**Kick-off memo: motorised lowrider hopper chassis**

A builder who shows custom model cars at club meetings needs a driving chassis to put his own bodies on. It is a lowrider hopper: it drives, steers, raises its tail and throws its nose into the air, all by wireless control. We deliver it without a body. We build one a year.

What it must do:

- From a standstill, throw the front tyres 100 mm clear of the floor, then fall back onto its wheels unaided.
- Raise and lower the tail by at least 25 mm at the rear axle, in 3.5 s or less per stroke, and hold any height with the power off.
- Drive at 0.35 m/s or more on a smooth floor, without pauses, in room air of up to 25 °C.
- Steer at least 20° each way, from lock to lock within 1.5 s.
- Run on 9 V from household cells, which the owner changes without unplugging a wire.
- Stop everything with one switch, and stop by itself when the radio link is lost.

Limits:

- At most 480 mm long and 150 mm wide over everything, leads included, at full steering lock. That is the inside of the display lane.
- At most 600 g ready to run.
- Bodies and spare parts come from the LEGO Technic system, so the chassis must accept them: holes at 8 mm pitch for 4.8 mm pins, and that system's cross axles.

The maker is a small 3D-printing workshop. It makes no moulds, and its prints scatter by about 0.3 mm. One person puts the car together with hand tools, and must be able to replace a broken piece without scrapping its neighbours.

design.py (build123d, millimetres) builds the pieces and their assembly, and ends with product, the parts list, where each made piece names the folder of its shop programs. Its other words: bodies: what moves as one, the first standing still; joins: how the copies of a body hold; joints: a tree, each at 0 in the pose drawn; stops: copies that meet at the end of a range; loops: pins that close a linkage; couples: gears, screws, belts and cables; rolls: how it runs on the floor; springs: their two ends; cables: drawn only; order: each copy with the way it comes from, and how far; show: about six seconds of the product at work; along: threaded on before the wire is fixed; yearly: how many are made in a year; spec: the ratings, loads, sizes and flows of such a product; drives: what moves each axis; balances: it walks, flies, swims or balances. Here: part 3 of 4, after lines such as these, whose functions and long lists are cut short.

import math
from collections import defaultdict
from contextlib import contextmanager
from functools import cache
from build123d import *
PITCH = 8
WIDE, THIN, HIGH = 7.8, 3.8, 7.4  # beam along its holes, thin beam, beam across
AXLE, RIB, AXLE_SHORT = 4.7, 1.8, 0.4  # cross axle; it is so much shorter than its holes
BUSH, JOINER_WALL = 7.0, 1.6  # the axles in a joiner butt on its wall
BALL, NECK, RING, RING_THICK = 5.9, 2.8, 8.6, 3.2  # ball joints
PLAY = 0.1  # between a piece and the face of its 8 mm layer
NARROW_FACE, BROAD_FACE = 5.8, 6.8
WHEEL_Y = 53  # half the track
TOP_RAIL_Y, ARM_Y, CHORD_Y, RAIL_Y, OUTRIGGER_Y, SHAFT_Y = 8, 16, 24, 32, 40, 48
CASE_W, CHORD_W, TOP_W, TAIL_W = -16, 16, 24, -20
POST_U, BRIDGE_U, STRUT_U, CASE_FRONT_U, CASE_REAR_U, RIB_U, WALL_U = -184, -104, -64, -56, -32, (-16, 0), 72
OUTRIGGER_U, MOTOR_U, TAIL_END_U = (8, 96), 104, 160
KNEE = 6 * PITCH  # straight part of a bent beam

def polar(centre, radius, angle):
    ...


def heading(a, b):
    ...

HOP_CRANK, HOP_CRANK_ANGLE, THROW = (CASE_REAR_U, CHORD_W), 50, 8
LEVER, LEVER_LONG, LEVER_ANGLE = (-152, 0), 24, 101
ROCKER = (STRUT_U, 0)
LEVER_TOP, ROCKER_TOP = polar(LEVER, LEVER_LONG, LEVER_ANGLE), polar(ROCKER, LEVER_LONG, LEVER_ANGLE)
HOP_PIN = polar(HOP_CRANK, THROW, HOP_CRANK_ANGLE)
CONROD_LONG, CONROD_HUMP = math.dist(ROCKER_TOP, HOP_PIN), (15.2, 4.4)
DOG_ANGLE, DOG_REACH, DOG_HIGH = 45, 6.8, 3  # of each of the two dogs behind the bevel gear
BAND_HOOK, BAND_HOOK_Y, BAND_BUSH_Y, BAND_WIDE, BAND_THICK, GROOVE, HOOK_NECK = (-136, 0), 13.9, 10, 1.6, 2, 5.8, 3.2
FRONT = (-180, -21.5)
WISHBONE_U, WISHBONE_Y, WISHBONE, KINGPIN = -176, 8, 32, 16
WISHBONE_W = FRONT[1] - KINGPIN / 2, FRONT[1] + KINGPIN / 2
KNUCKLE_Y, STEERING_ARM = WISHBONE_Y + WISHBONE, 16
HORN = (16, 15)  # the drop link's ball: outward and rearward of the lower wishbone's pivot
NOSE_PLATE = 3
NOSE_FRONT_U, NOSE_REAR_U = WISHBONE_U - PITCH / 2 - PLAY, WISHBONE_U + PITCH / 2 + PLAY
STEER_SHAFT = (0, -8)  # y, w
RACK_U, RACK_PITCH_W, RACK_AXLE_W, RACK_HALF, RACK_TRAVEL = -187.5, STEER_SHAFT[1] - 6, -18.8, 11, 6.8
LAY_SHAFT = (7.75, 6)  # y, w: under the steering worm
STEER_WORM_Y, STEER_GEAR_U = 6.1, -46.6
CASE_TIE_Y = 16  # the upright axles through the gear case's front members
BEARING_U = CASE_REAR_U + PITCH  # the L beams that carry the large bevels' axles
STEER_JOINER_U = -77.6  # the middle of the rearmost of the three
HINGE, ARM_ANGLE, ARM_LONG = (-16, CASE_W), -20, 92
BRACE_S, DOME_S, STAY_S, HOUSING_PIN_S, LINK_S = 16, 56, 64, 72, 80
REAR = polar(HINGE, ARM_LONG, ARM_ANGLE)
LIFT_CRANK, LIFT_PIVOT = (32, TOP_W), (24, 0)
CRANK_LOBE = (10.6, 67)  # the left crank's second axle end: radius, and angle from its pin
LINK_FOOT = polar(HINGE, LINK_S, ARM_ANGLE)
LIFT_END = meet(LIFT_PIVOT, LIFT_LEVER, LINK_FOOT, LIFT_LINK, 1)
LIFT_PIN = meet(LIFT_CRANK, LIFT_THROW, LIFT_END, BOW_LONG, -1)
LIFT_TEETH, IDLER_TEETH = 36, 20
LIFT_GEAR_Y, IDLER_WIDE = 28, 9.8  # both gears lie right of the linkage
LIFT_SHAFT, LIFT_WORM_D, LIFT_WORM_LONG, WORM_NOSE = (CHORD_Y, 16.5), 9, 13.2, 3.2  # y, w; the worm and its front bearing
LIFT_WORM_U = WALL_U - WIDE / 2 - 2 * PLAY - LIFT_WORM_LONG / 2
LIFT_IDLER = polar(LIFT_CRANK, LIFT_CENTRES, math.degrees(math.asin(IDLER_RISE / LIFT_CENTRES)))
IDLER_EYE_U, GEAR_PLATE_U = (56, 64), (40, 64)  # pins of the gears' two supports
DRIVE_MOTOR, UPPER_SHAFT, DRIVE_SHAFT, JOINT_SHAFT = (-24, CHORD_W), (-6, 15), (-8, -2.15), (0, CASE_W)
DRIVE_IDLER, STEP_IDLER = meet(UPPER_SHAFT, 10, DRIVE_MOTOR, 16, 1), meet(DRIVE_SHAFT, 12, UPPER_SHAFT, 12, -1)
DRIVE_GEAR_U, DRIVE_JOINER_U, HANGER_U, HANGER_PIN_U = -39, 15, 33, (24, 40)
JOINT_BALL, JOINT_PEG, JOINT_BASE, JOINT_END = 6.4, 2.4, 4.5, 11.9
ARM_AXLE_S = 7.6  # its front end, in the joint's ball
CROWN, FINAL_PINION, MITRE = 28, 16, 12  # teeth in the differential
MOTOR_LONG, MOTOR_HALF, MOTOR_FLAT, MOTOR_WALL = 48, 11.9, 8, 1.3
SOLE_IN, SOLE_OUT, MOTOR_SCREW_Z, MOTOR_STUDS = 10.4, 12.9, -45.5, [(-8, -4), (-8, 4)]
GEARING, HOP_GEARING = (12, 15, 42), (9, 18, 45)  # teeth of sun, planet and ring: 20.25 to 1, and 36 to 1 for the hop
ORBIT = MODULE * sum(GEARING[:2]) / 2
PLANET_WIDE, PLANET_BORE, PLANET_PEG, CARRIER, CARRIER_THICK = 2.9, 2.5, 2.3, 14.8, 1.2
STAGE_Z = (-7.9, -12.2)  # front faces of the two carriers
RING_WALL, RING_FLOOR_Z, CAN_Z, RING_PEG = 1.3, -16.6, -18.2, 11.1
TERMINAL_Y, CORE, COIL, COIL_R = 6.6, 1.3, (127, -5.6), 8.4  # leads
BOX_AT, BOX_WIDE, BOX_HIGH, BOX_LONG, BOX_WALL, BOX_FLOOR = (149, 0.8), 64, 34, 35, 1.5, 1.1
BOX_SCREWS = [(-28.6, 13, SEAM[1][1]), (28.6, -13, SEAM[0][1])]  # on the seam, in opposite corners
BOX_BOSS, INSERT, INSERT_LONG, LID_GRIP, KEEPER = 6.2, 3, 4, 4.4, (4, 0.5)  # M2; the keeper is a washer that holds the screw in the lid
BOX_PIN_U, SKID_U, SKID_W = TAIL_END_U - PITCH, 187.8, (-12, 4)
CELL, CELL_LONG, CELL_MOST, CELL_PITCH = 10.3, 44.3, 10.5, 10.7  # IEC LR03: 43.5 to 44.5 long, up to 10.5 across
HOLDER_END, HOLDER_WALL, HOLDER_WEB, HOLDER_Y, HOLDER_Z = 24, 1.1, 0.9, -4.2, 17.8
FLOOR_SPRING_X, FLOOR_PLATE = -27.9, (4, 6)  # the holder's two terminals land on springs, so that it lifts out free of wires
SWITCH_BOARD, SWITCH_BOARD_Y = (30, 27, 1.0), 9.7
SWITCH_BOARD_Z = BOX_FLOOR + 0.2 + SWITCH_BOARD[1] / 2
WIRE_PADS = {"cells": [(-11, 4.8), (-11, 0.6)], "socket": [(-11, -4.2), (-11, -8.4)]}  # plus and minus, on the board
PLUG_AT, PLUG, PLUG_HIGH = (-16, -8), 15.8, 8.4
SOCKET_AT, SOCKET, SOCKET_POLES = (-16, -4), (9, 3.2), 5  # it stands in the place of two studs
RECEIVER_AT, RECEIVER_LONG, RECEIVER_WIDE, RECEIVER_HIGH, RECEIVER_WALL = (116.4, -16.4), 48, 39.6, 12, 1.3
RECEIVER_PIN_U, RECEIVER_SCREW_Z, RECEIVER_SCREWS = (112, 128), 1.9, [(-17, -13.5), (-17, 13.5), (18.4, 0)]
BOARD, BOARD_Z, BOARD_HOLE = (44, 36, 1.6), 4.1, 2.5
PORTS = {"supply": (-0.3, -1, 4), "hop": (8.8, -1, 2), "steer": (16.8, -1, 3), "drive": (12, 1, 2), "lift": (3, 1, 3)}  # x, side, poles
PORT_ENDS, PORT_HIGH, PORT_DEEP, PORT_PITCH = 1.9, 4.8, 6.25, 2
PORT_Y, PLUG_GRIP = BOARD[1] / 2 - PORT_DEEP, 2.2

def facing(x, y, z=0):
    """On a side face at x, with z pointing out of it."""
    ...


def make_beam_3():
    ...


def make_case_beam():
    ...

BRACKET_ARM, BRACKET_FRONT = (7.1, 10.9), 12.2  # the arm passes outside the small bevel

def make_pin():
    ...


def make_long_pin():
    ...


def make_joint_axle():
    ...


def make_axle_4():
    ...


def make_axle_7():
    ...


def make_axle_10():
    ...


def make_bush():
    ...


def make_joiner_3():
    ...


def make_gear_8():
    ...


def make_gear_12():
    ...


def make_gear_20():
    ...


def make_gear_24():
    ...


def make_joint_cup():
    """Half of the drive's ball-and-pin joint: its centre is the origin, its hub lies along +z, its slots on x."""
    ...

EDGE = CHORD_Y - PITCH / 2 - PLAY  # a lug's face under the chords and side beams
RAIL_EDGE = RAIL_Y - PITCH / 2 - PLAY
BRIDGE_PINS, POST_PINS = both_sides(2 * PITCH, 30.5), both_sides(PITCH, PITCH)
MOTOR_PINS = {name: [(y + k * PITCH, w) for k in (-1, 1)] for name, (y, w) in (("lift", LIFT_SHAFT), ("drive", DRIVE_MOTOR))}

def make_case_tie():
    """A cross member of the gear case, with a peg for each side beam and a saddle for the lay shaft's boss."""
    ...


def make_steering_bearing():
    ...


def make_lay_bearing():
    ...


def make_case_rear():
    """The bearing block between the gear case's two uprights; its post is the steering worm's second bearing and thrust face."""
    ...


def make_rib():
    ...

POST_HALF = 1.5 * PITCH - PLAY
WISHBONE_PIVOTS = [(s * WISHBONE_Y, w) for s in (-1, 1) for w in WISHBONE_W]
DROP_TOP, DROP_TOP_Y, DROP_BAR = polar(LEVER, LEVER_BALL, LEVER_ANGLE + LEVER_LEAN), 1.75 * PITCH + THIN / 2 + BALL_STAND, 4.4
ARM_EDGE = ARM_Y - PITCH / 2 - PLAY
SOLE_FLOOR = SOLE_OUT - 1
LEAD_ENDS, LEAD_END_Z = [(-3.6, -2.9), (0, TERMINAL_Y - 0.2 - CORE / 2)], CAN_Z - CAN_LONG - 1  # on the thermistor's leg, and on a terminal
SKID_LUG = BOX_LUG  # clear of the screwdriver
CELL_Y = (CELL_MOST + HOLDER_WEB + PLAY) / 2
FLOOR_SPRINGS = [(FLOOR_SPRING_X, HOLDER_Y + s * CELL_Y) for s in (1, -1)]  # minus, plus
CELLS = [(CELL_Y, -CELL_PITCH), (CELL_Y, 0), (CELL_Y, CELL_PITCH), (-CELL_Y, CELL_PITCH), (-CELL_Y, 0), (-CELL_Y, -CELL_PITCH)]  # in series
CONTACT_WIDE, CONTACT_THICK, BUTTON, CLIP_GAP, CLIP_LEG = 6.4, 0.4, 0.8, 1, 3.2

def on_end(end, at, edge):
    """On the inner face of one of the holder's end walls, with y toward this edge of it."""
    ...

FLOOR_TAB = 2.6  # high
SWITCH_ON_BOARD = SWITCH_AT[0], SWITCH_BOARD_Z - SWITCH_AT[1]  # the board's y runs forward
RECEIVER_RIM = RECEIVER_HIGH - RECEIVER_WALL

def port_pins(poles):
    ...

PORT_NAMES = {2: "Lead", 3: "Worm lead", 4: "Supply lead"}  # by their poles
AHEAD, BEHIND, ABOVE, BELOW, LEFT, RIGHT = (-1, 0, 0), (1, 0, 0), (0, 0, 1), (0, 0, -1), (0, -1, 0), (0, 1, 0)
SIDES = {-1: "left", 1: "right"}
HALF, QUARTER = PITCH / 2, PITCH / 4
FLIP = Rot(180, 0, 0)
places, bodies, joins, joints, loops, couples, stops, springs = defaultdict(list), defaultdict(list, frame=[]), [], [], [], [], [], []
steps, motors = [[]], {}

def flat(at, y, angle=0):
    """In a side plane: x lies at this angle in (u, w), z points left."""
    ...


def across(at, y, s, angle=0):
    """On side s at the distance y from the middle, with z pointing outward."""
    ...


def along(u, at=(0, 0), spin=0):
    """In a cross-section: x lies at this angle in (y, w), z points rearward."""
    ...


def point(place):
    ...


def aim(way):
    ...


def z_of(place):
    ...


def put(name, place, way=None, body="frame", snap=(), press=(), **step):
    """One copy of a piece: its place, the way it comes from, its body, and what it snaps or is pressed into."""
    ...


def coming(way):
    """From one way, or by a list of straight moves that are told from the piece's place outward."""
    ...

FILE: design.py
@contextmanager
def aside(name, way):
    """What is put in here is built as a group, which then comes from this way."""
    steps.append([])
    yield
    group = steps.pop()
    steps[-1] += [{"group": name, "steps": group}, {"put": [f"@{name}"], **coming(way)}]


INSIDE, BETWEEN = CHORD_Y - HALF, RAIL_Y - HALF  # where the pins' collars lie


def pin(name, at, s, y, *into, spin=0, body="frame", inward=False):
    """Pushed in from side s; its longer end points outward, or inward."""
    return put(name, across(at, y, s, spin) * (FLIP if inward else Pos()), (0, s, 0), body, snap=into)


def layer(name, at, s, y, angle=0, body="frame", **held):
    """Pushed on from side s."""
    return put(name, flat(at, s * y, angle), (0, s, 0), body, **held)


def joint(name, on, place, kind="hinge", **more):
    """The body `name` moves about or along the z of this place."""
    joints.append({"name": name, "type": kind, "on": on, "moves": name, "at": point(place), "axis": aim(z_of(place)), **more})


def loop(first, second, place, **more):
    loops.append({"between": [first, second], "at": point(place), "axis": aim(z_of(place)), **more})


def couple(follows, drive, ratio, *between, **more):
    couples.append({"follows": follows, "drive": drive, "ratio": ratio, "between": list(between), **more})


def meshed(spin, teeth, mate, toward):
    """The spin of a gear of `mate` teeth that lies toward this angle from one of `teeth`."""
    return toward + 180 + 180 / mate + (toward - spin) * teeth / mate


def bevel_meshed(spin, teeth, mate):
    return (180 - spin * teeth) / mate


def worm_meshed(spin, teeth, toward, offset):
    """The spin of a worm whose gear lies toward this angle, and so far along it."""
    return toward - 360 * offset / math.pi - teeth * (spin + toward)

def gear_motor(name, colour, place, spin, way, output, sense, axle_in, pins):
    """Base, two planetary stages, can motor and cover; the last carrier turns with the body `output`."""
    back = -z_of(place)
    at = lambda z, angle=0, xy=(0, 0): place * Pos(*xy, z) * Rot(0, 0, angle)
    (sun_teeth, planet_teeth, ring_teeth), kind = (HOP_GEARING, "hop ") if name == "hop" else (GEARING, "")
    rolling = 1 - ring_teeth / planet_teeth
    sun_spin = lambda carrier: meshed(carrier * rolling, planet_teeth, sun_teeth, carrier + 180)
    stages = [(output, sense, spin), (f"{name} first carrier", 1, sun_spin(spin))]
    with aside(f"{name} motor", way):
        base = put("Red motor base" if colour == "Red" else "Dark grey motor base", place, snap=pins)
        put("Orange output carrier", at(STAGE_Z[0], spin), back, output, press=[axle_in])
        planets, suns = [], []
        for (carrier, _, angle), z in zip(stages, STAGE_Z):
            if planets:
                suns.append(put(f"Orange {kind}sun carrier", at(z, angle), back, carrier))
                joint(carrier, "frame", place)
            for k in range(3):
                planet, here = f"{name} planet {len(planets) + 1}", angle + 120 * k
                seat = at(z - CARRIER_THICK - PLANET_WIDE - PLAY / 2, here * rolling, polar((0, 0), ORBIT, here))
                planets.append((planet, put(f"White {kind}planet", seat, back, planet)))
                joint(planet, carrier, seat)
        ring = put(f"White {kind}ring gear", place, back)
        with aside(f"{name} can", back):
            can = put("Can motor", at(CAN_Z))
            shaft = put("Motor shaft", at(CAN_Z), body=f"{name} rotor", with_last=True)
            suns.append(put(f"{kind}pinion".capitalize(), at(RING_FLOOR_Z + 1.5 * PLAY, sun_spin(stages[1][2])), -back, f"{name} rotor", press=[shaft]))
            joins.append([put("Thermistor", place, -Plane(place).x_dir), can, "solder"])
        put(f"{colour} motor cover", place, back)
        screw = place * facing(SOLE_FLOOR, 0, MOTOR_SCREW_Z)
        put("Screw", screw, z_of(screw))
    joint(f"{name} rotor", "frame", place)
    for k, ((carrier, turn, _), sun) in enumerate(zip(stages, (stages[1][0], f"{name} rotor"))):
        for planet, copy in planets[3 * k : 3 * k + 3]:
            couple(planet, carrier, -turn * ring_teeth / planet_teeth, copy, ring, planet=True)
        couple(sun, carrier, turn * (1 + ring_teeth / sun_teeth), suns[k], planets[3 * k][1], planet=True)
    motors[name] = {"by": [can, shaft], "place": place}
    return base


# How each shaft stands, so that all teeth mesh
LAY_SPIN = meshed(0, 20, 12, heading(STEER_SHAFT, LAY_SHAFT))
STEER_WORM_SPIN = worm_meshed(LAY_SPIN, 8, -90, STEER_WORM_Y - LAY_SHAFT[0])
DRIVE_SPIN = meshed(0, 24, 8, heading(JOINT_SHAFT, DRIVE_SHAFT))
STEP_SPIN = meshed(DRIVE_SPIN, 8, 16, heading(DRIVE_SHAFT, STEP_IDLER))
UPPER_SPIN = meshed(STEP_SPIN, 16, 8, heading(STEP_IDLER, UPPER_SHAFT))
IDLER_SPIN = meshed(UPPER_SPIN, 8, 12, heading(UPPER_SHAFT, DRIVE_IDLER))
DRIVE_MOTOR_SPIN = meshed(IDLER_SPIN, 12, 20, heading(DRIVE_IDLER, DRIVE_MOTOR))
LIFT_SPIN = heading(LIFT_CRANK, LIFT_PIN)
LIFT_IDLER_SPIN = meshed(LIFT_SPIN, LIFT_TEETH, IDLER_TEETH, heading(LIFT_CRANK, LIFT_IDLER))
LIFT_WORM_SPIN = worm_meshed(LIFT_IDLER_SPIN, IDLER_TEETH, 90, LIFT_IDLER[0] - LIFT_WORM_U)
FRONT_SPIN, CROWN_SPIN = 60, bevel_meshed(0, FINAL_PINION, CROWN)
REAR_SPIN = ARM_ANGLE + CROWN_SPIN + bevel_meshed(0, MITRE, MITRE)

# ---------------------------------------------------------------- bulkheads and the shafts through them
ribs = [put("Dark grey rib", along(RIB_U[0]))]
on_drive = lambda u: along(u, DRIVE_SHAFT, DRIVE_SPIN)
butted = lambda holes: (JOINER_WALL + holes * PITCH - AXLE_SHORT) / 2  # from a joiner's middle to that of its axle
drive_front = put("Black axle 10", on_drive(DRIVE_GEAR_U - NARROW_FACE / 2 + 5 * PITCH - AXLE_SHORT / 2), AHEAD, "drive shaft")
put("Tan bush", on_drive(RIB_U[0] + PITCH), BEHIND, "drive shaft", press=[drive_front])  # between the ribs, it locates the shaft both ways
case_rear = put("Dark red case rear", along(CASE_REAR_U), AHEAD)
on_lay = lambda u: along(u, LAY_SHAFT, LAY_SPIN)
lay_axle = put("Grey axle 7", on_lay(CASE_REAR_U), AHEAD, "lay shaft")
put("Tan bush", on_lay(RIB_U[0] + PITCH), BEHIND, "lay shaft", press=[lay_axle])
put("Dark grey bush", on_lay(RIB_U[0] - PITCH), AHEAD, "lay shaft", press=[lay_axle])
worm_gear = put("Red gear 8", on_lay(CASE_REAR_U), AHEAD, "lay shaft", press=[lay_axle])
put("Red bush", on_lay(DRIVE_GEAR_U), AHEAD, "lay shaft", press=[lay_axle])

joint_centre = along(HINGE[0], JOINT_SHAFT) * FLIP
joint_axle = put("Grey joint axle", joint_centre * Pos(0, 0, JOINT_BASE + 1 + 1.25 * PITCH), AHEAD, "joint shaft")
joint_cup = put("Grey joint cup", joint_centre, BEHIND, "joint shaft", press=[joint_axle])
joint_gear = put("Dark grey gear 24", along(DRIVE_GEAR_U, JOINT_SHAFT), AHEAD, "joint shaft", press=[joint_axle])
drive_pinion = put("Dark grey gear 8", on_drive(DRIVE_GEAR_U), AHEAD, "drive shaft", press=[drive_front])
lay_gear = put("Grey gear 12", on_lay(STEER_GEAR_U), AHEAD, "lay shaft", press=[lay_axle])

with aside("steering gear", AHEAD):
    uprights = [put("Black axle 4", Pos(CASE_FRONT_U, s * CASE_TIE_Y, -HALF), ABOVE if s > 0 else None) for s in SIDES]
    members = zip(("case tie", "steering bearing", "case tie", "lay bearing"), range(CASE_W, CHORD_W, PITCH))
    case_front = {w: put(f"Dark grey {name}", along(CASE_FRONT_U, (0, w)), ABOVE, press=uprights) for name, w in members}
    last = put("Black axle 4", along(STEER_JOINER_U + butted(4), STEER_SHAFT), BEHIND, "steering shaft")
    steer_gear = put("Tan gear 20", along(STEER_GEAR_U, STEER_SHAFT), BEHIND, "steering shaft", press=[last])
ribs.append(put("Dark grey rib", along(RIB_U[1]), BEHIND))
case_posts, case_beams, heel_pins = {}, {}, {}
for s in SIDES:
    low = [pin(name, (CASE_REAR_U, w), s, ARM_Y - HALF, case_rear) for name, w in (("Black long pin", CASE_W), ("Black pin", CASE_W + PITCH))]
    case_posts[s] = layer("Black beam 3", (CASE_REAR_U, CASE_W), s, ARM_Y, 90, snap=low)
    heel_pins[s] = pin("Blue long pin", (RIB_U[1], 0), s, INSIDE, ribs[1], spin=35)
    case_beams[s] = layer("Black case beam", (STRUT_U, CASE_W), s, CHORD_Y, snap=[case_front[CASE_W], low[0], heel_pins[s]])

joiner_u = STEER_JOINER_U
for name, holes in (("Black axle 5", 5), ("Dark grey axle 6", 6), ("Grey axle 3", 3)):
    joiner = put("Red joiner 3", along(joiner_u, STEER_SHAFT), AHEAD, "steering shaft", press=[last])
    last = put(name, along(joiner_u - butted(holes), STEER_SHAFT), AHEAD, "steering shaft", press=[joiner])
    joiner_u -= 2 * butted(holes)
pinion_axle = last

# The upper drive shaft, and the step down from it
on_upper, step_u = lambda u: along(u, UPPER_SHAFT, UPPER_SPIN), HANGER_U - HALF - PLAY - NARROW_FACE / 2
with aside("upper shaft's joiner", BEHIND):
    joiner = put("Grey joiner 2", on_upper(DRIVE_JOINER_U), body="upper shaft")
    put("Grey axle 2", on_upper(DRIVE_JOINER_U - butted(2)), AHEAD, "upper shaft", press=[joiner])
step_out = put("Dark grey gear 8", on_drive(step_u), BEHIND, "drive shaft", press=[drive_front])
step_in = put("Grey gear 8", on_upper(step_u), BEHIND, "upper shaft")
with aside("shaft hanger", BEHIND):
    hanger = put("Dark red shaft hanger", along(HANGER_U))
    step_pin = put("Tan axle pin", along(HANGER_U - HALF, STEP_IDLER, STEP_SPIN) * FLIP, AHEAD, "step idler", snap=[hanger])
    step_idler = put("Cream gear 16", along(step_u, STEP_IDLER, STEP_SPIN), AHEAD, "step idler", press=[step_pin])

GEARS_U, RED_MOTOR_U = WALL_U - HALF - BROAD_FACE / 2, WALL_U + HALF + PLAY
socketed = lambda holes: RED_MOTOR_U + WIDE - holes * HALF  # an axle that stands in a motor's socket
with aside("motor wall", BEHIND):
    wall = put("Black motor wall", along(WALL_U))
    with aside("drive pinion", AHEAD):
        upper_axle = put("Grey axle 8", on_upper(DRIVE_JOINER_U + butted(8)), body="upper shaft", press=[joiner, step_in])
        drive_gear = put("Dark grey gear 8", on_upper(WALL_U - HALF - PLAY - NARROW_FACE / 2), BEHIND, "upper shaft", press=[upper_axle])
    put("Grey half bush", on_upper(WALL_U + HALF + QUARTER), BEHIND, "upper shaft", press=[upper_axle])
    idler_pin = put("Tan axle pin", along(WALL_U - HALF, DRIVE_IDLER, IDLER_SPIN) * FLIP, AHEAD, "drive idler", snap=[wall])
    idler = put("Black gear 12", along(GEARS_U, DRIVE_IDLER, IDLER_SPIN), AHEAD, "drive idler", press=[idler_pin])
    motor_pins = {name: [put("Black pin", along(WALL_U + HALF, at), BEHIND, snap=[wall]) for at in holes] for name, holes in MOTOR_PINS.items()}

# ---------------------------------------------------------------- upper rails, lift worm and the drive motor's gear
hung = zip((*RIB_U, *HANGER_PIN_U, WALL_U), (*ribs, hanger, hanger, wall))
rail_pins = [put("Black long pin", flat((u, TOP_W), -HALF) * FLIP, LEFT, snap=[post]) for u, post in hung]
top_rails = {s: layer("Grey beam 13", (RIB_U[0], TOP_W), s, TOP_RAIL_Y, snap=rail_pins) for s in SIDES}
eye_pins = [pin("Black short pin", (u, TOP_W), 1, TOP_RAIL_Y + HALF, top_rails[1], inward=True) for u in IDLER_EYE_U]
layer("Grey idler eye", LIFT_IDLER, 1, TOP_RAIL_Y + HALF + QUARTER, snap=eye_pins)
on_worm = lambda u: along(u, LIFT_SHAFT, LIFT_WORM_SPIN)
lift_worm = put("Brown lift worm", on_worm(LIFT_WORM_U), BELOW, "lift")
lift_axle = put("Black axle 4", on_worm(socketed(4)), BEHIND, "lift", press=[lift_worm])
motor_gear = put("Black gear 20", along(GEARS_U, DRIVE_MOTOR, DRIVE_MOTOR_SPIN), (0, -1, 0.6), "drive motor shaft")
drive_axle = put("Grey axle 3", along(socketed(3), DRIVE_MOTOR, DRIVE_MOTOR_SPIN), BEHIND, "drive motor shaft", press=[motor_gear])

# ---------------------------------------------------------------- swing arm
ARM = flat(HINGE, 0, ARM_ANGLE)
on_arm = lambda s, y=0, below=0: ARM * Pos(s, -below, -y)
in_arm = lambda s, y=0, below=0: on_arm(s, y, below) * Rot(0, 90, 0)  # z runs down the arm
arm_at = lambda s: polar(HINGE, s, ARM_ANGLE)
down_arm = z_of(in_arm(0))
with aside("swing arm", BEHIND):
    arm_axle = put("Black axle 9", in_arm(ARM_AXLE_S + 4.5 * PITCH - AXLE_SHORT / 2), body="arm shaft")
    final_pinion = put("Tan bevel 16", in_arm(ARM_LONG), down_arm, "arm shaft", press=[arm_axle])
    blocks = {station: put("Red bearing block", in_arm(station), -down_arm, "arm") for station in (HOUSING_PIN_S, STAY_S)}
    drum = on_arm(ARM_LONG) * Rot(0, 0, CROWN_SPIN)
    spider_at, mitres = drum * Rot(0, 90, 0), {}
    mitre = lambda s: put("Tan mitre gear", across(REAR, 0, -s, REAR_SPIN), LEFT, f"{SIDES[s]} rear wheel")
    with aside("differential", down_arm):
        crown = put("Red differential", drum, body="drive")
        mitres[1] = mitre(1)
        spider = put("Tan mitre gear", spider_at, LEFT, "spider")
        mitres[-1] = mitre(-1)
        put("Red differential lid", drum * FLIP, LEFT, "drive", press=[crown])
        put("Black axle 3", spider_at, z_of(spider_at), "spider", press=[spider])
    half_shafts = {s: layer("Grey axle 7", REAR, s, HALF + 3.5 * PITCH, REAR_SPIN, f"{hand} rear wheel", press=[mitres[s]]) for s, hand in SIDES.items()}
    dome = put("Grey dome", in_arm(DOME_S), -down_arm, "arm")
    brace = put("Black arm brace", in_arm(BRACE_S), -down_arm, "arm")
    joint_ball = put("Grey joint ball", in_arm(0), -down_arm, "arm shaft", press=[arm_axle])
    arms = {}
    for s in SIDES:
        out, on = (0, s, 0), lambda station, y: across(arm_at(station), y, s, ARM_ANGLE)
        cheek = put("Red axle cheek", on(0, ARM_EDGE), out, "arm")
        arm_pin = put("Black axle pin", on(HOUSING_PIN_S, ARM_Y - HALF) * FLIP, out, "arm", press=[cheek, blocks[HOUSING_PIN_S]])
        arms[s] = put("Red beam 11", on_arm(0, s * ARM_Y), out, "arm", snap=[arm_pin, brace])
        put("Grey stub axle", on(DOME_S, EDGE), out, "arm", press=[dome])
        stay_axle = put("Red axle 3", on(STAY_S, ARM_Y), out, "arm", press=[cheek, blocks[STAY_S]])
        with aside(f"{SIDES[s]} stay", out):
            on_stay = lambda station: in_arm(station, s * CHORD_Y, PITCH)
            block = put("Red stay block", in_arm(ARM_LONG, s * CHORD_Y) * Rot(0, 0, 180), body="arm")
            stay = put("Red axle 2", on_stay(LINK_S + butted(2)), -down_arm, "arm", press=[block])
            joiner = put("Black joiner 2", on_stay(LINK_S), -down_arm, "arm", press=[stay])
            put("Black axle 2", on_stay(LINK_S - butted(2)), -down_arm, "arm", press=[joiner])
            put("Red stay block", on_arm(STAY_S, s * CHORD_Y, PITCH), -down_arm, "arm", press=[stay_axle])
        for y in (RAIL_Y, OUTRIGGER_Y):
            layer("Red bush", REAR, s, y, REAR_SPIN, f"{SIDES[s]} rear wheel", press=[half_shafts[s]])
for s in SIDES:
    pin("Grey smooth pin", HINGE, s, BETWEEN, case_beams[s], arms[s], inward=True)


# ---------------------------------------------------------------- lower chord and hop linkage
def clad(first, y_angle, body, core, holes):
    """Two white beams either side of a grey one, on two long pins."""
    pins = [put("Blue long pin", flat((first[0] + k * PITCH, first[1]), -HALF, y_angle) * FLIP, LEFT, body, snap=[core]) for k in holes]
    return {s: put("White beam 3", flat(first, s * PITCH), (0, s, 0), body, snap=pins) for s in SIDES}


LEVER_Y, INNER_Y = 1.5 * PITCH + QUARTER, HALF + QUARTER
with aside("truss", ABOVE):
    lower_chord = put("Grey beam 15", flat((WISHBONE_U, 0), 0))
    for s, white in clad((BAND_HOOK[0] - PITCH, 0), 30, "frame", lower_chord, (0, 2)).items():
        put("Red hook pin", across(BAND_HOOK, 1.5 * PITCH, s), (0, s, 0), snap=[white])
    ties = [(ROCKER[0] - k * PITCH, 0) for k in (2, 3)]
    tie_axles = [put(name, flat(at, 0), LEFT) for name, at in zip(("Black axle 3", "Grey axle 3"), ties)]
    with aside("push rod", RIGHT):
        push_rod = put("Grey beam 11", flat(ROCKER_TOP, 0, 180), body="push rod")
        clad(LEVER_TOP, 60, "push rod", push_rod, (1, 2))
        rocker_axle = put("Black axle 3", flat(ROCKER_TOP, 0, LEVER_ANGLE), LEFT, "rocker")
        rocker = put("Black rocker", flat(ROCKER, INNER_Y, LEVER_ANGLE), RIGHT, "rocker", press=[rocker_axle])
        conrod = put("Black connecting rod", flat(ROCKER_TOP, -INNER_Y, heading(ROCKER_TOP, HOP_PIN)), LEFT, "connecting rod")
        hump = polar(ROCKER_TOP, math.hypot(*CONROD_HUMP), heading(ROCKER_TOP, HOP_PIN) + heading((0, 0), CONROD_HUMP))
        put("Grey axle 1", flat(hump, -HALF - PLAY, heading(ROCKER_TOP, HOP_PIN)), LEFT, "connecting rod", press=[conrod])
        for s in SIDES:
            put("Grey half bush", across(ROCKER_TOP, BAND_BUSH_Y, s, LEVER_ANGLE), (0, s, 0), "rocker", press=[rocker_axle])
        hop_pin = put("Grey crank pin", flat(HOP_PIN, -PITCH), LEFT, "hop crank", snap=[conrod])
        hop_crank = put("Black crank", flat(HOP_CRANK, -PITCH - QUARTER, HOP_CRANK_ANGLE), LEFT, "hop crank", snap=[hop_pin])
    pivot = put("Black axle 2", flat(ROCKER, 0, LEVER_ANGLE), LEFT, "rocker", press=[rocker])
    put("Black half bush", flat(ROCKER, -INNER_Y, LEVER_ANGLE), LEFT, "rocker", press=[pivot])
    lever_axles = [put("Grey axle 4", flat(at, 0, LEVER_ANGLE), LEFT, "hop levers") for at in (LEVER, LEVER_TOP)]
    struts, strut_pins, top_balls = {}, {}, {}
    for s in SIDES:
        out = (0, s, 0)
        for at, tie in zip(ties, tie_axles):
            put("Black half bush", flat(at, s * INNER_Y), out, press=[tie])
        gusset = put("Black gusset", flat(ROCKER, s * (INNER_Y + HALF)), out, press=tie_axles)
        struts[s] = layer("Black beam 5", (STRUT_U, CASE_W), s, ARM_Y, 90)
        strut_pins[s] = pin("Blue strut pin", ROCKER, s, INSIDE, struts[s], gusset, spin=50, inward=True)
        layer("Grey axle 2", (STRUT_U, PITCH), s, ARM_Y, press=[gusset])
        put("Grey bush", flat(LEVER, s * PITCH, LEVER_ANGLE), out, "hop levers", press=lever_axles[:1])
        lever = put("Grey hop lever", flat(LEVER, s * LEVER_Y, LEVER_ANGLE), out, "hop levers", press=lever_axles)
        stud = across(DROP_TOP, DROP_TOP_Y, s, LEVER_ANGLE)
        top_balls[s] = stud, put("Black ball stud", stud, out, "hop levers", press=[lever])
red_pins, crank_bearings, foot_pins = {}, {}, {}
for s in SIDES:
    layer("Grey axle 2", (STRUT_U, CASE_W), s, INSIDE, press=[case_beams[s]])
    crank_bearings[s] = layer("Dark grey crank bearing", (BEARING_U, 0), s, ARM_Y)
    foot_pins[s] = pin("Black long pin", (BEARING_U, 0), s, INSIDE, crank_bearings[s])
    middle = [case_front[0], pin("Black pin", (CASE_REAR_U, 0), s, INSIDE, case_posts[s]), foot_pins[s]]
    red_pins[s] = pin("Red long pin", (RIB_U[0], 0), s, INSIDE, ribs[0])
    layer("Black beam 7", ROCKER, s, CHORD_Y, snap=[*middle, strut_pins[s], red_pins[s]])


# ---------------------------------------------------------------- nose: wishbones, knuckles, rack
def ball_joint(name, on, centre, axis, swing, turn):
    joint(name, on, Location(Plane(centre, z_dir=axis)), "ball", range={"tilt": [-swing, swing], "lean": [-swing, swing], "turn": [-turn, turn]})


knuckles, low_balls, stubs = {}, {}, {}
with aside("nose", AHEAD):
    nose = put("Black nose frame", along(NOSE_FRONT_U))
    rack = put("Black rack", Pos(RACK_U, 0, FRONT[1]) * Rot(0, 0, -90), AHEAD, "rack")
    put("Black axle 7", flat((RACK_U, RACK_AXLE_W), 0), LEFT, "rack", press=[rack])
    pivots = [put("Black axle 2", along(WISHBONE_U + 0.3, at), BEHIND, press=[nose]) for at in WISHBONE_PIVOTS]
    for s, hand in SIDES.items():
        lower, upper = [Location(Plane((WISHBONE_U, s * WISHBONE_Y, w), x_dir=(0, s, 0), z_dir=(0, 0, -s))) for w in WISHBONE_W]
        with aside(f"{hand} suspension", BEHIND):
            knuckles[s] = put("Black knuckle", flat(FRONT, s * KNUCKLE_Y, 180), body=f"{hand} knuckle")
            stubs[s] = put("Brown wheel axle", across(FRONT, KNUCKLE_Y - WIDE / 2 - PLAY / 2, s, FRONT_SPIN) * FLIP, (0, -s, 0), f"{hand} front wheel")
            arm = put("Black lower wishbone", lower, BELOW, f"{hand} lower wishbone", snap=[knuckles[s]])
            put("Black upper wishbone", upper, ABOVE, f"{hand} upper wishbone", snap=[knuckles[s]])
            low_balls[s] = lower * Pos(*HORN), arm
    nose_yoke = put("Black nose yoke", along(NOSE_REAR_U), BEHIND, press=pivots)
rack_pinion = put("Black gear 12", along(NOSE_FRONT_U - NOSE_PLATE - 2 * PLAY - BROAD_FACE / 2, STEER_SHAFT), AHEAD, "steering shaft", press=[pinion_axle])
put("Blue head pin", flat((WISHBONE_U, 0), -1.5 * PITCH, 40) * FLIP, LEFT, snap=[nose, lower_chord])
put("Black head pin", flat((WISHBONE_U + 2 * PITCH, 0), -1.5 * PITCH) * FLIP, LEFT, snap=[nose_yoke, lower_chord])
with aside("nose post", AHEAD):
    stem = put("Red axle 3", Pos(POST_U, 0, CHORD_W))
    foot, middle, _ = [put(f"Black post {name}", along(POST_U, (0, w)), ABOVE, press=[stem]) for name, w in (("foot", PITCH), ("middle", CHORD_W), ("top", TOP_W))]
    for at in POST_PINS:
        put("Blue long pin", along(POST_U + HALF, at) * FLIP, BEHIND, snap=[nose, foot])
    for s in SIDES:
        pin("Black pin", (POST_U, CHORD_W), s, POST_HALF + PLAY, middle)
for s, hand in SIDES.items():
    out, link, knuckle = Vector(0, s, 0), f"{hand} drop link", f"{hand} knuckle"
    eye = Location(Plane((FRONT[0] - STEERING_ARM, s * WISHBONE_Y, FRONT[1]), x_dir=out, z_dir=AHEAD))
    put("Black track rod", eye, AHEAD, f"{hand} track rod", snap=[knuckles[s]])
    put("Black half bush", eye * Pos(0, 0, (RING_THICK + THIN) / 2 + 2 * PLAY), AHEAD, "rack", press=[rack])
    (top, top_stud), (foot, arm) = top_balls[s], low_balls[s]
    run = (foot.position - top.position).normalized()
    normal = out - run * run.dot(out)
    put("Dark grey drop link", Location(Plane(top.position, x_dir=run, z_dir=normal)), normal, link, snap=[top_stud, arm])

    # The balls' ranges are the room that the linkage needs; they have no stops of their own
    # From ball to ball: lever, drop link, lower wishbone, knuckle, then upper wishbone and track rod
    kingpin = [(FRONT[0], s * KNUCKLE_Y, w) for w in WISHBONE_W]
    ball_joint(link, "hop levers", top.position, run, 35, 5)
    ball_joint(f"{hand} lower wishbone", link, foot.position, run, 35, 5)
    ball_joint(knuckle, f"{hand} lower wishbone", kingpin[0], ABOVE, 30, 28)
    ball_joint(f"{hand} upper wishbone", knuckle, kingpin[1], ABOVE, 30, 28)
    ball_joint(f"{hand} track rod", knuckle, eye.position + out * WISHBONE, out, 30, 3)
    loop(f"{hand} track rod", "rack", eye, type="ball")  # a waisted eye that sways on its stub
    for level, w in zip(("lower", "upper"), WISHBONE_W):
        for u in (NOSE_FRONT_U, NOSE_REAR_U):  # both ends of the pivot
            loop(f"{hand} {level} wishbone", "frame", along(u, (s * WISHBONE_Y, w)))

    hook, bush = Vector(BAND_HOOK[0], s * BAND_HOOK_Y, BAND_HOOK[1]), Vector(ROCKER_TOP[0], s * BAND_BUSH_Y, ROCKER_TOP[1])
    run = (bush - hook).normalized()
    band = put("Band", Location(Plane(hook, x_dir=run, z_dir=Vector(RIGHT) - run * run.Y)), in_place="wound")
    springs.append({"copy": band, "from": ["frame", point(Pos(hook))], "to": ["rocker", point(Pos(bush))]})

# ---------------------------------------------------------------- bridge, chords and nose beams
high_pins = {s: [pin("Black pin", (u, CHORD_W), s, INSIDE, held) for u, held in ((RIB_U[0], ribs[0]), (BEARING_U, crank_bearings[s]))] for s in SIDES}
for s in SIDES:
    high_pins[s].append(pin("Blue pin", (STRUT_U, CHORD_W), s, INSIDE, struts[s], spin=90))
with aside("bridge", ABOVE):
    bridge = put("Black bridge", along(BRIDGE_U))
    for at in BRIDGE_PINS:
        put("Black long pin", along(BRIDGE_U + HALF, at), BEHIND, snap=[bridge])
    for s in SIDES:
        high_pins[s].append(pin("Blue short pin", (BRIDGE_U, CHORD_W), s, INSIDE, bridge))
chords = {s: layer("Grey beam 15", (RIB_U[0], CHORD_W), s, CHORD_Y, 180, snap=high_pins[s]) for s in SIDES}
for s, chord in chords.items():
    splice = POST_U + KNEE + 2 * PITCH
    nose_pins = [pin("Blue pin", (POST_U, 0), s, BETWEEN, nose, spin=30), pin("Black pin", (splice - PITCH, CHORD_W), s, BETWEEN, chord, spin=90)]
    layer("Black nose beam", (splice, CHORD_W), s, RAIL_Y, 180, snap=nose_pins, press=[pin("Blue axle pin", (splice, CHORD_W), s, BETWEEN, chord)])
    layer("Dark grey beam 2", (BEARING_U, 0), s, RAIL_Y, snap=[red_pins[s], foot_pins[s]])

# ---------------------------------------------------------------- lift cranks, bowed links, levers and links
lift_levers, cranks, crank_pins, CRANK_Y = {}, {}, {}, TOP_RAIL_Y + HALF + QUARTER
with aside("left lift crank", LEFT):
    cranks[-1] = put("Black left crank", flat(LIFT_CRANK, -CRANK_Y, LIFT_SPIN), body="lift crank")
    crank_axle = layer("Brown lift axle", LIFT_CRANK, -1, CRANK_Y + THIN / 2, LIFT_SPIN, "lift crank", press=[cranks[-1]])
    layer("Grey half axle", polar(LIFT_CRANK, CRANK_LOBE[0], LIFT_SPIN + CRANK_LOBE[1]), -1, CRANK_Y, LIFT_SPIN, "lift crank", press=[cranks[-1]])
cranks[1] = layer("Black right crank", LIFT_CRANK, 1, CRANK_Y, LIFT_SPIN, "lift crank", press=[crank_axle])
for s, hand in SIDES.items():
    out, bow_angle = (0, s, 0), heading(LIFT_PIN, LIFT_END)
    crank_pins[s] = layer("Grey axle 2", LIFT_PIN, s, INSIDE, LIFT_SPIN, "lift crank", press=[cranks[s]])
    bow = layer("Black bowed link", LIFT_PIN, s, INSIDE - QUARTER, bow_angle, f"{hand} bowed link")
    name, y = ("Black bush", CHORD_Y) if s < 0 else ("Black half bush", INSIDE + QUARTER)
    layer(name, LIFT_PIN, s, y, LIFT_SPIN, "lift crank", press=[crank_pins[s]])
    with aside(f"{hand} lift links", out):
        link = put("Black lift link", across(LIFT_END, BETWEEN - QUARTER, s, heading(LIFT_END, LINK_FOOT)), body=f"{hand} lift link")
        put("Grey stub axle", across(LIFT_END, RAIL_EDGE + PLAY / 2, s, bow_angle), out, f"{hand} bowed link", press=[bow])
        lift_levers[s] = put("Black lift lever" if s < 0 else "Dark red lift lever", across(LIFT_PIVOT, INSIDE + QUARTER, s, heading(LIFT_PIVOT, LIFT_END)), (0, -s, 0), f"{hand} lift lever")
    pin("Grey smooth pin", LINK_FOOT, s, BETWEEN, link, arms[s], body="arm", inward=True)
    joint(f"{hand} bowed link", "lift crank", flat(LIFT_PIN, s * INSIDE))
    joint(f"{hand} lift lever", "frame", flat(LIFT_PIVOT, s * INSIDE))
    joint(f"{hand} lift link", "arm", flat(LINK_FOOT, s * CHORD_Y))
    loop(f"{hand} bowed link", f"{hand} lift lever", flat(LIFT_END, s * INSIDE))
    loop(f"{hand} bowed link", f"{hand} lift link", flat(LIFT_END, s * CHORD_Y))

# The large gear drives the right crank's pin, and runs on an axle of its own: the bowed link sweeps across its centre
lift_gear = layer("Black gear 36", LIFT_CRANK, 1, LIFT_GEAR_Y, LIFT_SPIN, "lift crank", press=[crank_pins[1]])
layer("Black axle 2", LIFT_CRANK, 1, LIFT_GEAR_Y + HALF, LIFT_SPIN, "lift crank", press=[lift_gear])
lift_idler = layer("Blue broad gear 20", LIFT_IDLER, 1, LIFT_GEAR_Y + (WIDE - IDLER_WIDE) / 2, LIFT_IDLER_SPIN, "lift idler")
layer("Black axle 3", LIFT_IDLER, 1, LIFT_GEAR_Y, LIFT_IDLER_SPIN, "lift idler", press=[lift_idler])

gear_motor("lift", "Red", Location(Plane((RED_MOTOR_U, *LIFT_SHAFT), x_dir=ABOVE, z_dir=AHEAD)), -LIFT_WORM_SPIN, BEHIND, "lift", -1, lift_axle, motor_pins["lift"])
gear_motor("drive", "Red", Location(Plane((RED_MOTOR_U, *DRIVE_MOTOR), x_dir=ABOVE, z_dir=AHEAD)), -DRIVE_MOTOR_SPIN, BEHIND, "drive motor shaft", -1, drive_axle, motor_pins["drive"])

# ---------------------------------------------------------------- tail: receiver and battery box
BOX, RECEIVER = along(BOX_AT[0], (0, BOX_AT[1])), Pos(RECEIVER_AT[0], 0, RECEIVER_AT[1])
HOLDER = BOX * Pos(0, HOLDER_Y, HOLDER_Z)
SWITCH_BOARD_AT = BOX * Pos(0, SWITCH_BOARD_Y, SWITCH_BOARD_Z) * Rot(-90, 0, 0)
PORT_PLACES = {name: RECEIVER * Pos(x, side * PORT_Y, BOARD_Z + BOARD[2]) * Rot(0, 0, 90 - 90 * side) for name, (x, side, _) in PORTS.items()}
tail_beams = {}

with aside("tail", BEHIND):
    box = put("Grey battery case", BOX)
    box_socket = put("Box socket", BOX * Pos(*SOCKET_AT), AHEAD, press=[box])
    for at in BOX_SCREWS:
        put("Insert", BOX * Pos(at), BEHIND, press=[box])
    for at in FLOOR_SPRINGS:
        put("Floor contact", BOX * Pos(*at, BOX_FLOOR), BEHIND, press=[box])
    with aside("switch board", BEHIND):
        switch_board = put("Switch board", SWITCH_BOARD_AT)
        switch = SWITCH_BOARD_AT * Pos(*SWITCH_ON_BOARD, SWITCH_BOARD[2])
        switch_body = put("Switch", switch, ABOVE)
        switch_lever = put("Switch lever", switch, body="switch", with_last=True)
        joins.append([switch_body, switch_board, "solder"])
    with aside("cells", BEHIND):
        holder = put("Black cell holder", HOLDER)
        seats = [("Spring contact", on_end(-1, CELLS[0], (0, 0, -1))), ("Button contact", on_end(-1, CELLS[-1], (0, 0, -1)))]
        for k, (a, b) in enumerate(zip(CELLS, CELLS[1:])):
            between = ((a[0] + b[0]) / 2, (a[1] + b[1]) / 2)
            seats.append(("Left double contact" if k % 2 else "Double contact", on_end((-1) ** k, between, (0, between[0] / CELL_Y, a[0] != b[0]))))
        for name, seat in seats:
            joins.append([put(name, HOLDER * seat, Plane(HOLDER * seat).y_dir), holder, "clamp"])
        for k, at in enumerate(CELLS):
            end = (-1) ** k
            put("Cell", HOLDER * Pos(end * (HOLDER_END - CONTACT_THICK - BUTTON - CELL_LONG), *at) * Rot(0, 90 * end, 0), (0, 0, at[0] / CELL_Y))
    with aside("battery lid", BEHIND):
        lid = put("Dark grey battery lid", BOX * Pos(0, 0, BOX_LONG) * Rot(0, 180, 0))
        for s in SIDES:
            pegs = [layer(name, (SKID_U, w), s, SKID_LUG + PLAY, press=[lid]) for name, w in zip(("Red axle 1", "Blue axle 1"), SKID_W)]
            layer("Grey skid", (SKID_U, SKID_W[0]), s, SKID_LUG + PLAY + QUARTER, 90, press=pegs)
        for at in BOX_SCREWS:
            put("Captive screw", BOX * Pos(at) * Pos(0, 0, LID_GRIP), BEHIND)
            put("Keeper", BOX * Pos(at), AHEAD)
    put("Plug", BOX * Pos(*PLUG_AT), AHEAD, press=[box_socket])
    with aside("receiver", AHEAD):
        tray = put("Grey receiver tray", RECEIVER)
        with aside("receiver board", ABOVE):
            board = put("Receiver board", RECEIVER * Pos(0, 0, BOARD_Z))
            sockets = {name: put(f"{PORT_NAMES[PORTS[name][2]]} socket", port, ABOVE) for name, port in PORT_PLACES.items()}
            joins += [[socket, board, "solder"] for socket in sockets.values()]
        put("Grey receiver lid", RECEIVER * Pos(0, 0, RECEIVER_RIM), ABOVE)
        for at in RECEIVER_SCREWS:
            put("Lid screw", RECEIVER * Pos(*at, RECEIVER_SCREW_Z) * FLIP, BELOW)
        for name, port in PORT_PLACES.items():
            put(f"{PORT_NAMES[PORTS[name][2]]} plug", port, Plane(port).y_dir, press=[sockets[name]])
    for s in SIDES:
        out = (0, s, 0)
        pins = [put("Black short pin", across((u, TAIL_W), CHORD_Y - HALF, s), out, snap=[case]) for u, case in zip((*RECEIVER_PIN_U, BOX_PIN_U), (tray, tray, box))]
        tail_beams[s] = put("Black tail beam", flat((TAIL_END_U, TAIL_W), s * CHORD_Y, 180) * FLIP, out, snap=pins)
    put("Red axle 7", flat((TAIL_END_U, TAIL_W), 0), LEFT, press=[box, *tail_beams.values()])

# ---------------------------------------------------------------- rails
rails, through = {}, {}
for s in SIDES:
    through[s] = [pin("Black long pin", (u, 0), s, BETWEEN, bent) for u, bent in zip(OUTRIGGER_U, (case_beams[s], tail_beams[s]))]
    rail_pins = [pin("Blue pin", (WALL_U, 0), s, BETWEEN, wall, spin=55), pin("Blue pin", (OUTRIGGER_U[1] - PITCH, 0), s, BETWEEN, tail_beams[s], spin=125)]
    rails[s] = layer("Black beam 15", (RIB_U[0] + PITCH, 0), s, RAIL_Y, snap=[heel_pins[s], *through[s], *rail_pins])
    pin("Grey smooth pin", LIFT_PIVOT, s, RAIL_Y + HALF, rails[s], lift_levers[s], inward=True)
layer("Black gear plate", (0, 0), 1, OUTRIGGER_Y - QUARTER, snap=[pin("Black pin", (u, 0), 1, RAIL_Y + HALF, rails[1]) for u in GEAR_PLATE_U])

# ---------------------------------------------------------------- outriggers, the motor and shaft that they carry, and wheels
for s, hand in SIDES.items():
    out, block_axles = (0, s, 0), []
    for u, long_pin, low_axle in zip(OUTRIGGER_U, through[s], ("Blue axle 2", "Red axle 2")):
        outrigger = layer("Black outrigger", (u, 0), s, OUTRIGGER_Y, snap=[long_pin, pin("Black pin", (u + PITCH, 0), s, RAIL_Y + HALF, rails[s])])
        block_axles.append([layer(name, (u, w), s, SHAFT_Y - HALF, press=[outrigger]) for name, w in ((low_axle, PITCH), ("Grey axle 2", TOP_W))])
    if s < 0:
        name, body, keyed, angle, driven = "hop", "hop", "hop crank", HOP_CRANK_ANGLE, hop_crank
        axle_name, gear, backing = "Grey crank axle", "Tan clutch bevel", "Grey dog bush"
    else:
        steer_worm = put("Grey worm", flat(HOP_CRANK, STEER_WORM_Y, STEER_WORM_SPIN), ABOVE, "steering")  # into its pocket
        name, body, keyed, angle, driven = "steer", "steering", "steering", STEER_WORM_SPIN, steer_worm
        axle_name, gear, backing = "Grey worm axle", "Tan bevel 20", "Grey half bush"
    spin, shaft = bevel_meshed(-s * angle, 20, 12), f"{name} motor shaft"
    facing_ahead = lambda u: Location(Plane((u, s * SHAFT_Y, CHORD_W), x_dir=out, z_dir=AHEAD))
    on_shaft = lambda u: facing_ahead(u) * Rot(0, 0, spin)
    with aside(f"{name} shaft", out):
        put("Black bevel bracket", Location(Plane((HOP_CRANK[0], s * SHAFT_Y, CHORD_W), x_dir=BEHIND, z_dir=(0, 0, s))))
        joiner_u = MOTOR_U + WIDE - 3.5 * PITCH - butted(7)
        front_axle = put("Black axle 10", on_shaft(joiner_u - butted(10)), BEHIND, shaft)
        small = put("Tan bevel 12", on_shaft(HOP_CRANK[0]), AHEAD, shaft, press=[front_axle])
        cross_axle = put(axle_name, across(HOP_CRANK, SHAFT_Y + BRACKET_ARM[1] + PLAY / 2, s, angle), out, keyed, press=[driven])
        wheel = put(gear, across(HOP_CRANK, SHAFT_Y, s, angle), (0, -s, 0), body, press=[cross_axle] * (body == keyed))
        for bush, y in ((backing, OUTRIGGER_Y - QUARTER), ("Grey bush", RAIL_Y)):
            put(bush, flat(HOP_CRANK, s * y, angle), (0, -s, 0), keyed, press=[cross_axle])
        put("Black shaft block", flat((OUTRIGGER_U[0], CHORD_W), s * SHAFT_Y), BEHIND, press=block_axles[0])
        joiner = put("Orange joiner 2", on_shaft(joiner_u), BEHIND, shaft, press=[front_axle])
        motor_axle = put("Grey axle 7", on_shaft(joiner_u + butted(7)), BEHIND, shaft, press=[joiner])
        block = put("Black motor block", flat((OUTRIGGER_U[1], CHORD_W), s * SHAFT_Y), BEHIND, press=block_axles[1])
        gear_motor(name, "Grey", facing_ahead(MOTOR_U), spin, BEHIND, shaft, 1, motor_axle, [block])
        put("Red lead block", flat((MOTOR_U + MOTOR_LONG, CHORD_W), s * (SHAFT_Y + MOTOR_STUDS[0][0])), BEHIND, press=[f"Grey motor cover-{len(places['Grey motor cover'])}"])
    joint(shaft, "frame", facing_ahead(OUTRIGGER_U[0]))
    couple(shaft, body, s * 20 / 12, small, wheel)

    joint(f"{hand} front wheel", f"{hand} knuckle", flat(FRONT, s * KNUCKLE_Y))
    for centre, angle, body, hub in ((FRONT, FRONT_SPIN, f"{hand} front wheel", stubs[s]), (REAR, REAR_SPIN, f"{hand} rear wheel", half_shafts[s])):
        place = across(centre, WHEEL_Y, s, angle)
        with aside(f"{hand} {'front' if centre == FRONT else 'rear'} wheel", out):
            rim = put("White rim", place, body=body, press=[hub])
            put("Black tyre", place, out, body, snap=[rim])
        put("Black dish", place, out, body, press=[hub])

# ---------------------------------------------------------------- the four drives
# The hop: in half a turn the motor draws the front wheels up by 16 mm and the bands from 3.6 to 9 N, with 0.09 N m at most.
# That is half of the geared motor's 0.18 N m at stall, and it still winds them on 5.4 V. The hop is the clutch bevel, and the crank runs ahead of it.
OVERRUN, WIND, SNAP = 360 - 2 * DOG_ANGLE, 64, 166  # the dogs' play; on to dead centre; the bands' stroke
DOGS = ["Grey dog bush-1", "Tan clutch bevel-1"]  # the bands press them together
joint("hop", "frame", flat(HOP_CRANK, -SHAFT_Y))
joint("hop crank", "hop", flat(HOP_CRANK, -SHAFT_Y), range=[-OVERRUN, 0], holds_by=DOGS)
stops += [{"joint": "hop crank", "at": at, "between": DOGS} for at in (-OVERRUN, 0)]
joint("connecting rod", "hop crank", flat(HOP_PIN, -INNER_Y))
joint("rocker", "frame", flat(ROCKER, INNER_Y))
joint("push rod", "rocker", flat(ROCKER_TOP, 0))
joint("hop levers", "frame", flat(LEVER, 0))
loop("connecting rod", "rocker", flat(ROCKER_TOP, -INNER_Y))
loop("push rod", "hop levers", flat(LEVER_TOP, PITCH))

LOCK = math.degrees(RACK_TRAVEL / 6)
STEER_RATIO = 8 * 20 / 12  # turns of the worm to one of the pinion
joint("steering", "frame", flat(HOP_CRANK, CHORD_Y), range=[-LOCK * STEER_RATIO, LOCK * STEER_RATIO])
joint("steering shaft", "frame", along(CASE_FRONT_U, STEER_SHAFT))
joint("rack", "frame", flat((RACK_U, RACK_AXLE_W), 0) * FLIP, "slide", range=[-RACK_TRAVEL, RACK_TRAVEL])
joint("lay shaft", "frame", along(RIB_U[0], LAY_SHAFT))
couple("lay shaft", "steering", -1 / 8, worm_gear, steer_worm)
couple("steering shaft", "lay shaft", -12 / 20, steer_gear, lay_gear)
couple("rack", "steering shaft", RACK_TRAVEL / LOCK, rack, rack_pinion)
stops += [{"joint": "rack", "at": s * RACK_TRAVEL, "between": [rack, nose]} for s in SIDES]

LIFT_TURN = 360 * LIFT_TEETH  # of the worm, to one turn of the cranks
joint("lift crank", "frame", flat(LIFT_CRANK, 0))
joint("lift idler", "frame", flat(LIFT_IDLER, LIFT_GEAR_Y))
joint("lift", "frame", along(WALL_U, LIFT_SHAFT))
joint("arm", "frame", flat(HINGE, 0))
couple("lift idler", "lift", -1 / IDLER_TEETH, lift_idler, lift_worm)
couple("lift crank", "lift idler", -IDLER_TEETH / LIFT_TEETH, lift_gear, lift_idler)

joint("drive", "arm", flat(REAR, 0))
joint("arm shaft", "arm", in_arm(DOME_S))
joint("joint shaft", "frame", along(CASE_REAR_U, JOINT_SHAFT))
joint("drive shaft", "frame", along(RIB_U[0], DRIVE_SHAFT))
joint("step idler", "frame", along(HANGER_U, STEP_IDLER))
joint("upper shaft", "frame", along(HANGER_U, UPPER_SHAFT))
joint("drive idler", "frame", along(WALL_U, DRIVE_IDLER))
joint("drive motor shaft", "frame", along(WALL_U, DRIVE_MOTOR))
joint("spider", "drive", spider_at)
for hand in SIDES.values():
    joint(f"{hand} rear wheel", "drive", flat(REAR, 0))
couple("spider", "left rear wheel", 1, spider, mitres[-1], planet=True)
couple("right rear wheel", "spider", -1, mitres[1], spider, planet=True)
couple("arm shaft", "drive", -CROWN / FINAL_PINION, final_pinion, crown)
couple("joint shaft", "arm shaft", 1, joint_cup, joint_ball)  # on average; it swings by 6% within a turn
couple("drive shaft", "joint shaft", -24 / 8, drive_pinion, joint_gear)
couple("step idler", "drive shaft", -8 / 16, step_idler, step_out)
couple("upper shaft", "step idler", -16 / 8, step_in, step_idler)
couple("drive idler", "upper shaft", -8 / 12, idler, drive_gear)
couple("drive motor shaft", "drive idler", -12 / 20, motor_gear, idler)

joint("switch", "frame", switch * Rot(0, 90, 0), "slide", range=[0, 2], holds_by=[switch_lever, switch_body])


# ---------------------------------------------------------------- leads
def wire(points, diameter, colour, first=None, last=None):
    """One core through these points; it leaves along `first` and arrives along `last`."""
    points = [Vector(p) for p in points]
    runs = [(b - a).normalized() for a, b in zip(points, points[1:])]
    ways = [Vector(first or runs[0]), *[a + b for a, b in zip(runs, runs[1:])], Vector(last or runs[-1])]
    return {"d": diameter, "finish": f"{colour} rubber", "through": [["frame", point(Pos(p)), aim(way.normalized())] for p, way in zip(points, ways)]}


def flat_lead(name, route, ends, last):
    """Two cores side by side, from the receiver's plug along the route, and each on through the points of its end."""
    port = PORT_PLACES[name]
    start, out, side = (port * Pos(0, PORT_DEEP + PLUG_GRIP, PORT_HIGH / 2)).position, Plane(port).y_dir, Plane(port).x_dir
    middle = [start, *map(Vector, route), (ends[0][0] + ends[1][0]) / 2]
    cores = [[start + side * port_pins(PORTS[name][2])[k]] for k in (0, -1)]
    for before, here, after in zip(middle, middle[1:], middle[2:]):
        run = (after - before).normalized()
        side = (side - run * run.dot(side)).normalized()
        for k, core in zip((-1, 1), cores):
            core.append(here + side * k * CORE / 2)
    ends = sorted(ends, key=lambda end: end[0].dot(side))
    return [wire(core + end, CORE, "black", out, last) for core, end in zip(cores, ends)]


def motor_lead(name, *route, bows=((), ())):
    """It ends on the thermistor and on a terminal of the can, through the slots in the cover."""
    at = lambda *p: (motors[name]["place"] * Pos(p)).position
    ends = [[*map(Vector, bow), at(*end, -MOTOR_LONG - 0.4), at(*end, LEAD_END_Z)] for end, bow in zip(LEAD_ENDS, bows)]
    return flat_lead(name, route, ends, AHEAD)


in_box = lambda *points: [(BOX * Pos(p)).position for p in points]
on_pad = lambda name, k: (WIRE_PADS[name][k][0], SWITCH_BOARD_Y + SWITCH_BOARD[2], SWITCH_BOARD_Z - WIRE_PADS[name][k][1])
on_tab = lambda k: (FLOOR_SPRING_X + 0.6, FLOOR_SPRINGS[k][1] + FLOOR_PLATE[1] / 2 + 0.3, BOX_FLOOR + FLOOR_TAB - 0.8)
on_socket = lambda k: (SOCKET_AT[0] + k * SOCKET_POLES / 2 - 0.2, SOCKET_AT[1] + k * 0.55, BOX_FLOOR + 0.7)
coil = [(*polar(COIL, COIL_R, 210 + 60 * k), -28.5 - 0.5 * k) for k in range(13)]  # the supply lead's spare length
plug_back = (BOX * Pos(*PLUG_AT, -PLUG_HIGH / 2)).position + Vector(0, -PLUG / 2, 0)

# Electrics
#   9 V rail: six AAA cells in series, 1.5 A through the resettable fuse, which a diode trips if they are reversed; the slide switch,
#     which is the stop, turns off the MOSFET in its plus line.
#     Holder -> floor springs -> red and black wire -> switch board -> keyed box socket -> stacking plug -> coiled lead -> J1, four poles.
#     Behind J1 the MOSFET Q1 blocks a reversed supply.
#   3.3 V rail: regulator U5 on the receiver board, 30 mA, for the radio U1 and the controller U2.
#   Hop motor: bridge U3 A, J2, the lead along the top of the left motor. Steering motor: U3 B, J3, the lead that loops over the box.
#   Drive motor: U4 A, J4. Lift motor: U4 B, J5. A motor takes 0.3 A rated and 0.61 A stalled on these cells; a bridge gives 1.5 A, a plug 2 A.
#   Each motor has a thermistor in series, on its can: it holds the rated 0.3 A up to 85 C, and cuts a stall off by the can's heat, at about 100 C.
#   Shunts hold the steering motor to 0.17 A and the lift motor to 0.27 A, so that a stop or a finger strips no gear behind their worms;
#     their plugs have three poles, and don't go into the two-pole sockets of hop and drive.
#   There are no brakes, encoders or sensors, and no lead crosses a joint.
cables = [
    *flat_lead("supply", [(117, -24.5, -8.8), *[(u, y, w) for u, w, y in coil], (123, -36, -14.6), (134, -36, -13.4), (143, -32, -9)], [[plug_back + Vector(k * CORE / 2, 0, 0)] for k in (-1, 1)], RIGHT),
    *motor_lead("hop", (126, -24, -6), (129.3, -25, 2), (130, -30, 9), (130, -31, 18), (128, -30, 28), (120, -30, 32.1), (109, -32, 31.1), (102, -38.5, 30.2), (110, -46, 29.8), (133, -46, 31.4), (150, -47, 30.4), bows=[[(157.6, -46.4, 27), (159, -46.4, 19), (156.2, -45, 13.5)], [(155.3, -47.8, 28.7), (156.5, -48, 25.8), (155.3, -48, 22.9)]]),
    *motor_lead("steer", (134, -24, -6), (136.6, -25.6, 2), (139, -28, 12), (146, -26, 19.6), (160, -18, 20.6), (172, -6, 22.6), (182, 8, 33), (192.5, 20, 39), (206, 31, 35), (214, 37, 24), (215, 41, 13), (204, 46, 5), (186, 48, 8), (170, 48, 15.5), (161, 48, 17)),
    *motor_lead("drive", (129.4, 24.5, -5.5), (133, 21, 1), (138, 10, 9), (142, -4, 19), (142, -16, 19), (136, -22.5, 15)),
    *motor_lead("lift", (120.4, 25, -6.5), (125, 30, -2), (134, 31.5, 2.5), (141, 29, 8), (140.5, 25, 13.5), (134, 23, 14.5)),
    # in the box the wires lie on the floor, ahead of the holder, and pass the partition's end
    wire(in_box(on_tab(1), (-25, -4.6, 2.1), (-24.6, -1, 1.8), (-24.6, 5, 1.9), (-24.2, 10, 3.6), (-22.4, 13.8, 9), (-18, 14, 13), (-13.4, 14, 12), on_pad("cells", 0)), 1, "red", last=BELOW),
    wire(in_box(on_tab(0), (-26.2, 7.4, 4.6), (-24, 9.6, 9), (-20.6, 12.6, 13.6), (-14, 13.4, 14.4), on_pad("cells", 1)), 1, "black", last=BELOW),
    wire(in_box(on_socket(1), (-18.5, -2.9, 1.8), (-21.8, -2, 1.8), (-22.4, 1.5, 1.8), (-22.4, 7, 2), (-20.6, 9.8, 4.4), (-19, 10, 14), (-14.5, 13, 18.4), on_pad("socket", 0)), 1, "red", last=BELOW),
    wire(in_box(on_socket(-1), (-21.5, -4.2, 1.8), (-23.3, -2, 1.8), (-23.5, 1.5, 1.8), (-23.5, 7, 2), (-22.1, 9.8, 4.6), (-20.4, 9.8, 16), (-15, 13, 22.4), on_pad("socket", 1)), 1, "black", last=BELOW),
]


def copies(name, piece):
    return [place * piece for place in places[name]]


if __name__ == "__main__":
    assembly = Compound(children=[
        *copies("Dark grey rib", make_rib()),  # Dark grey rib
        *copies("Black axle 10", make_axle_10()),  # Black axle 10
        *copies("Tan bush", make_bush()),  # Tan bush
        *copies("Dark red case rear", make_case_rear()),  # Dark red case rear
        *copies("Grey axle 7", make_axle_7()),  # Grey axle 7
        *copies("Dark grey bush", make_bush()),  # Dark grey bush
        *copies("Red gear 8", make_gear_8()),  # Red gear 8
        *copies("Red bush", make_bush()),  # Red bush
        *copies("Grey joint axle", make_joint_axle()),  # Grey joint axle
        *copies("Grey joint cup", make_joint_cup()),  # Grey joint cup
        *copies("Dark grey gear 24", make_gear_24()),  # Dark grey gear 24
        *copies("Dark grey gear 8", make_gear_8()),  # Dark grey gear 8
        *copies("Grey gear 12", make_gear_12()),  # Grey gear 12
        *copies("Black axle 4", make_axle_4()),  # Black axle 4
        *copies("Dark grey case tie", make_case_tie()),  # Dark grey case tie
        *copies("Dark grey steering bearing", make_steering_bearing()),  # Dark grey steering bearing
        *copies("Dark grey lay bearing", make_lay_bearing()),  # Dark grey lay bearing
        *copies("Tan gear 20", make_gear_20()),  # Tan gear 20
        *copies("Black long pin", make_long_pin()),  # Black long pin
        *copies("Black pin", make_pin()),  # Black pin
        *copies("Black beam 3", make_beam_3()),  # Black beam 3
        *copies("Blue long pin", make_long_pin()),  # Blue long pin
        *copies("Black case beam", make_case_beam()),  # Black case beam
        *copies("Red joiner 3", make_joiner_3()),  # Red joiner 3
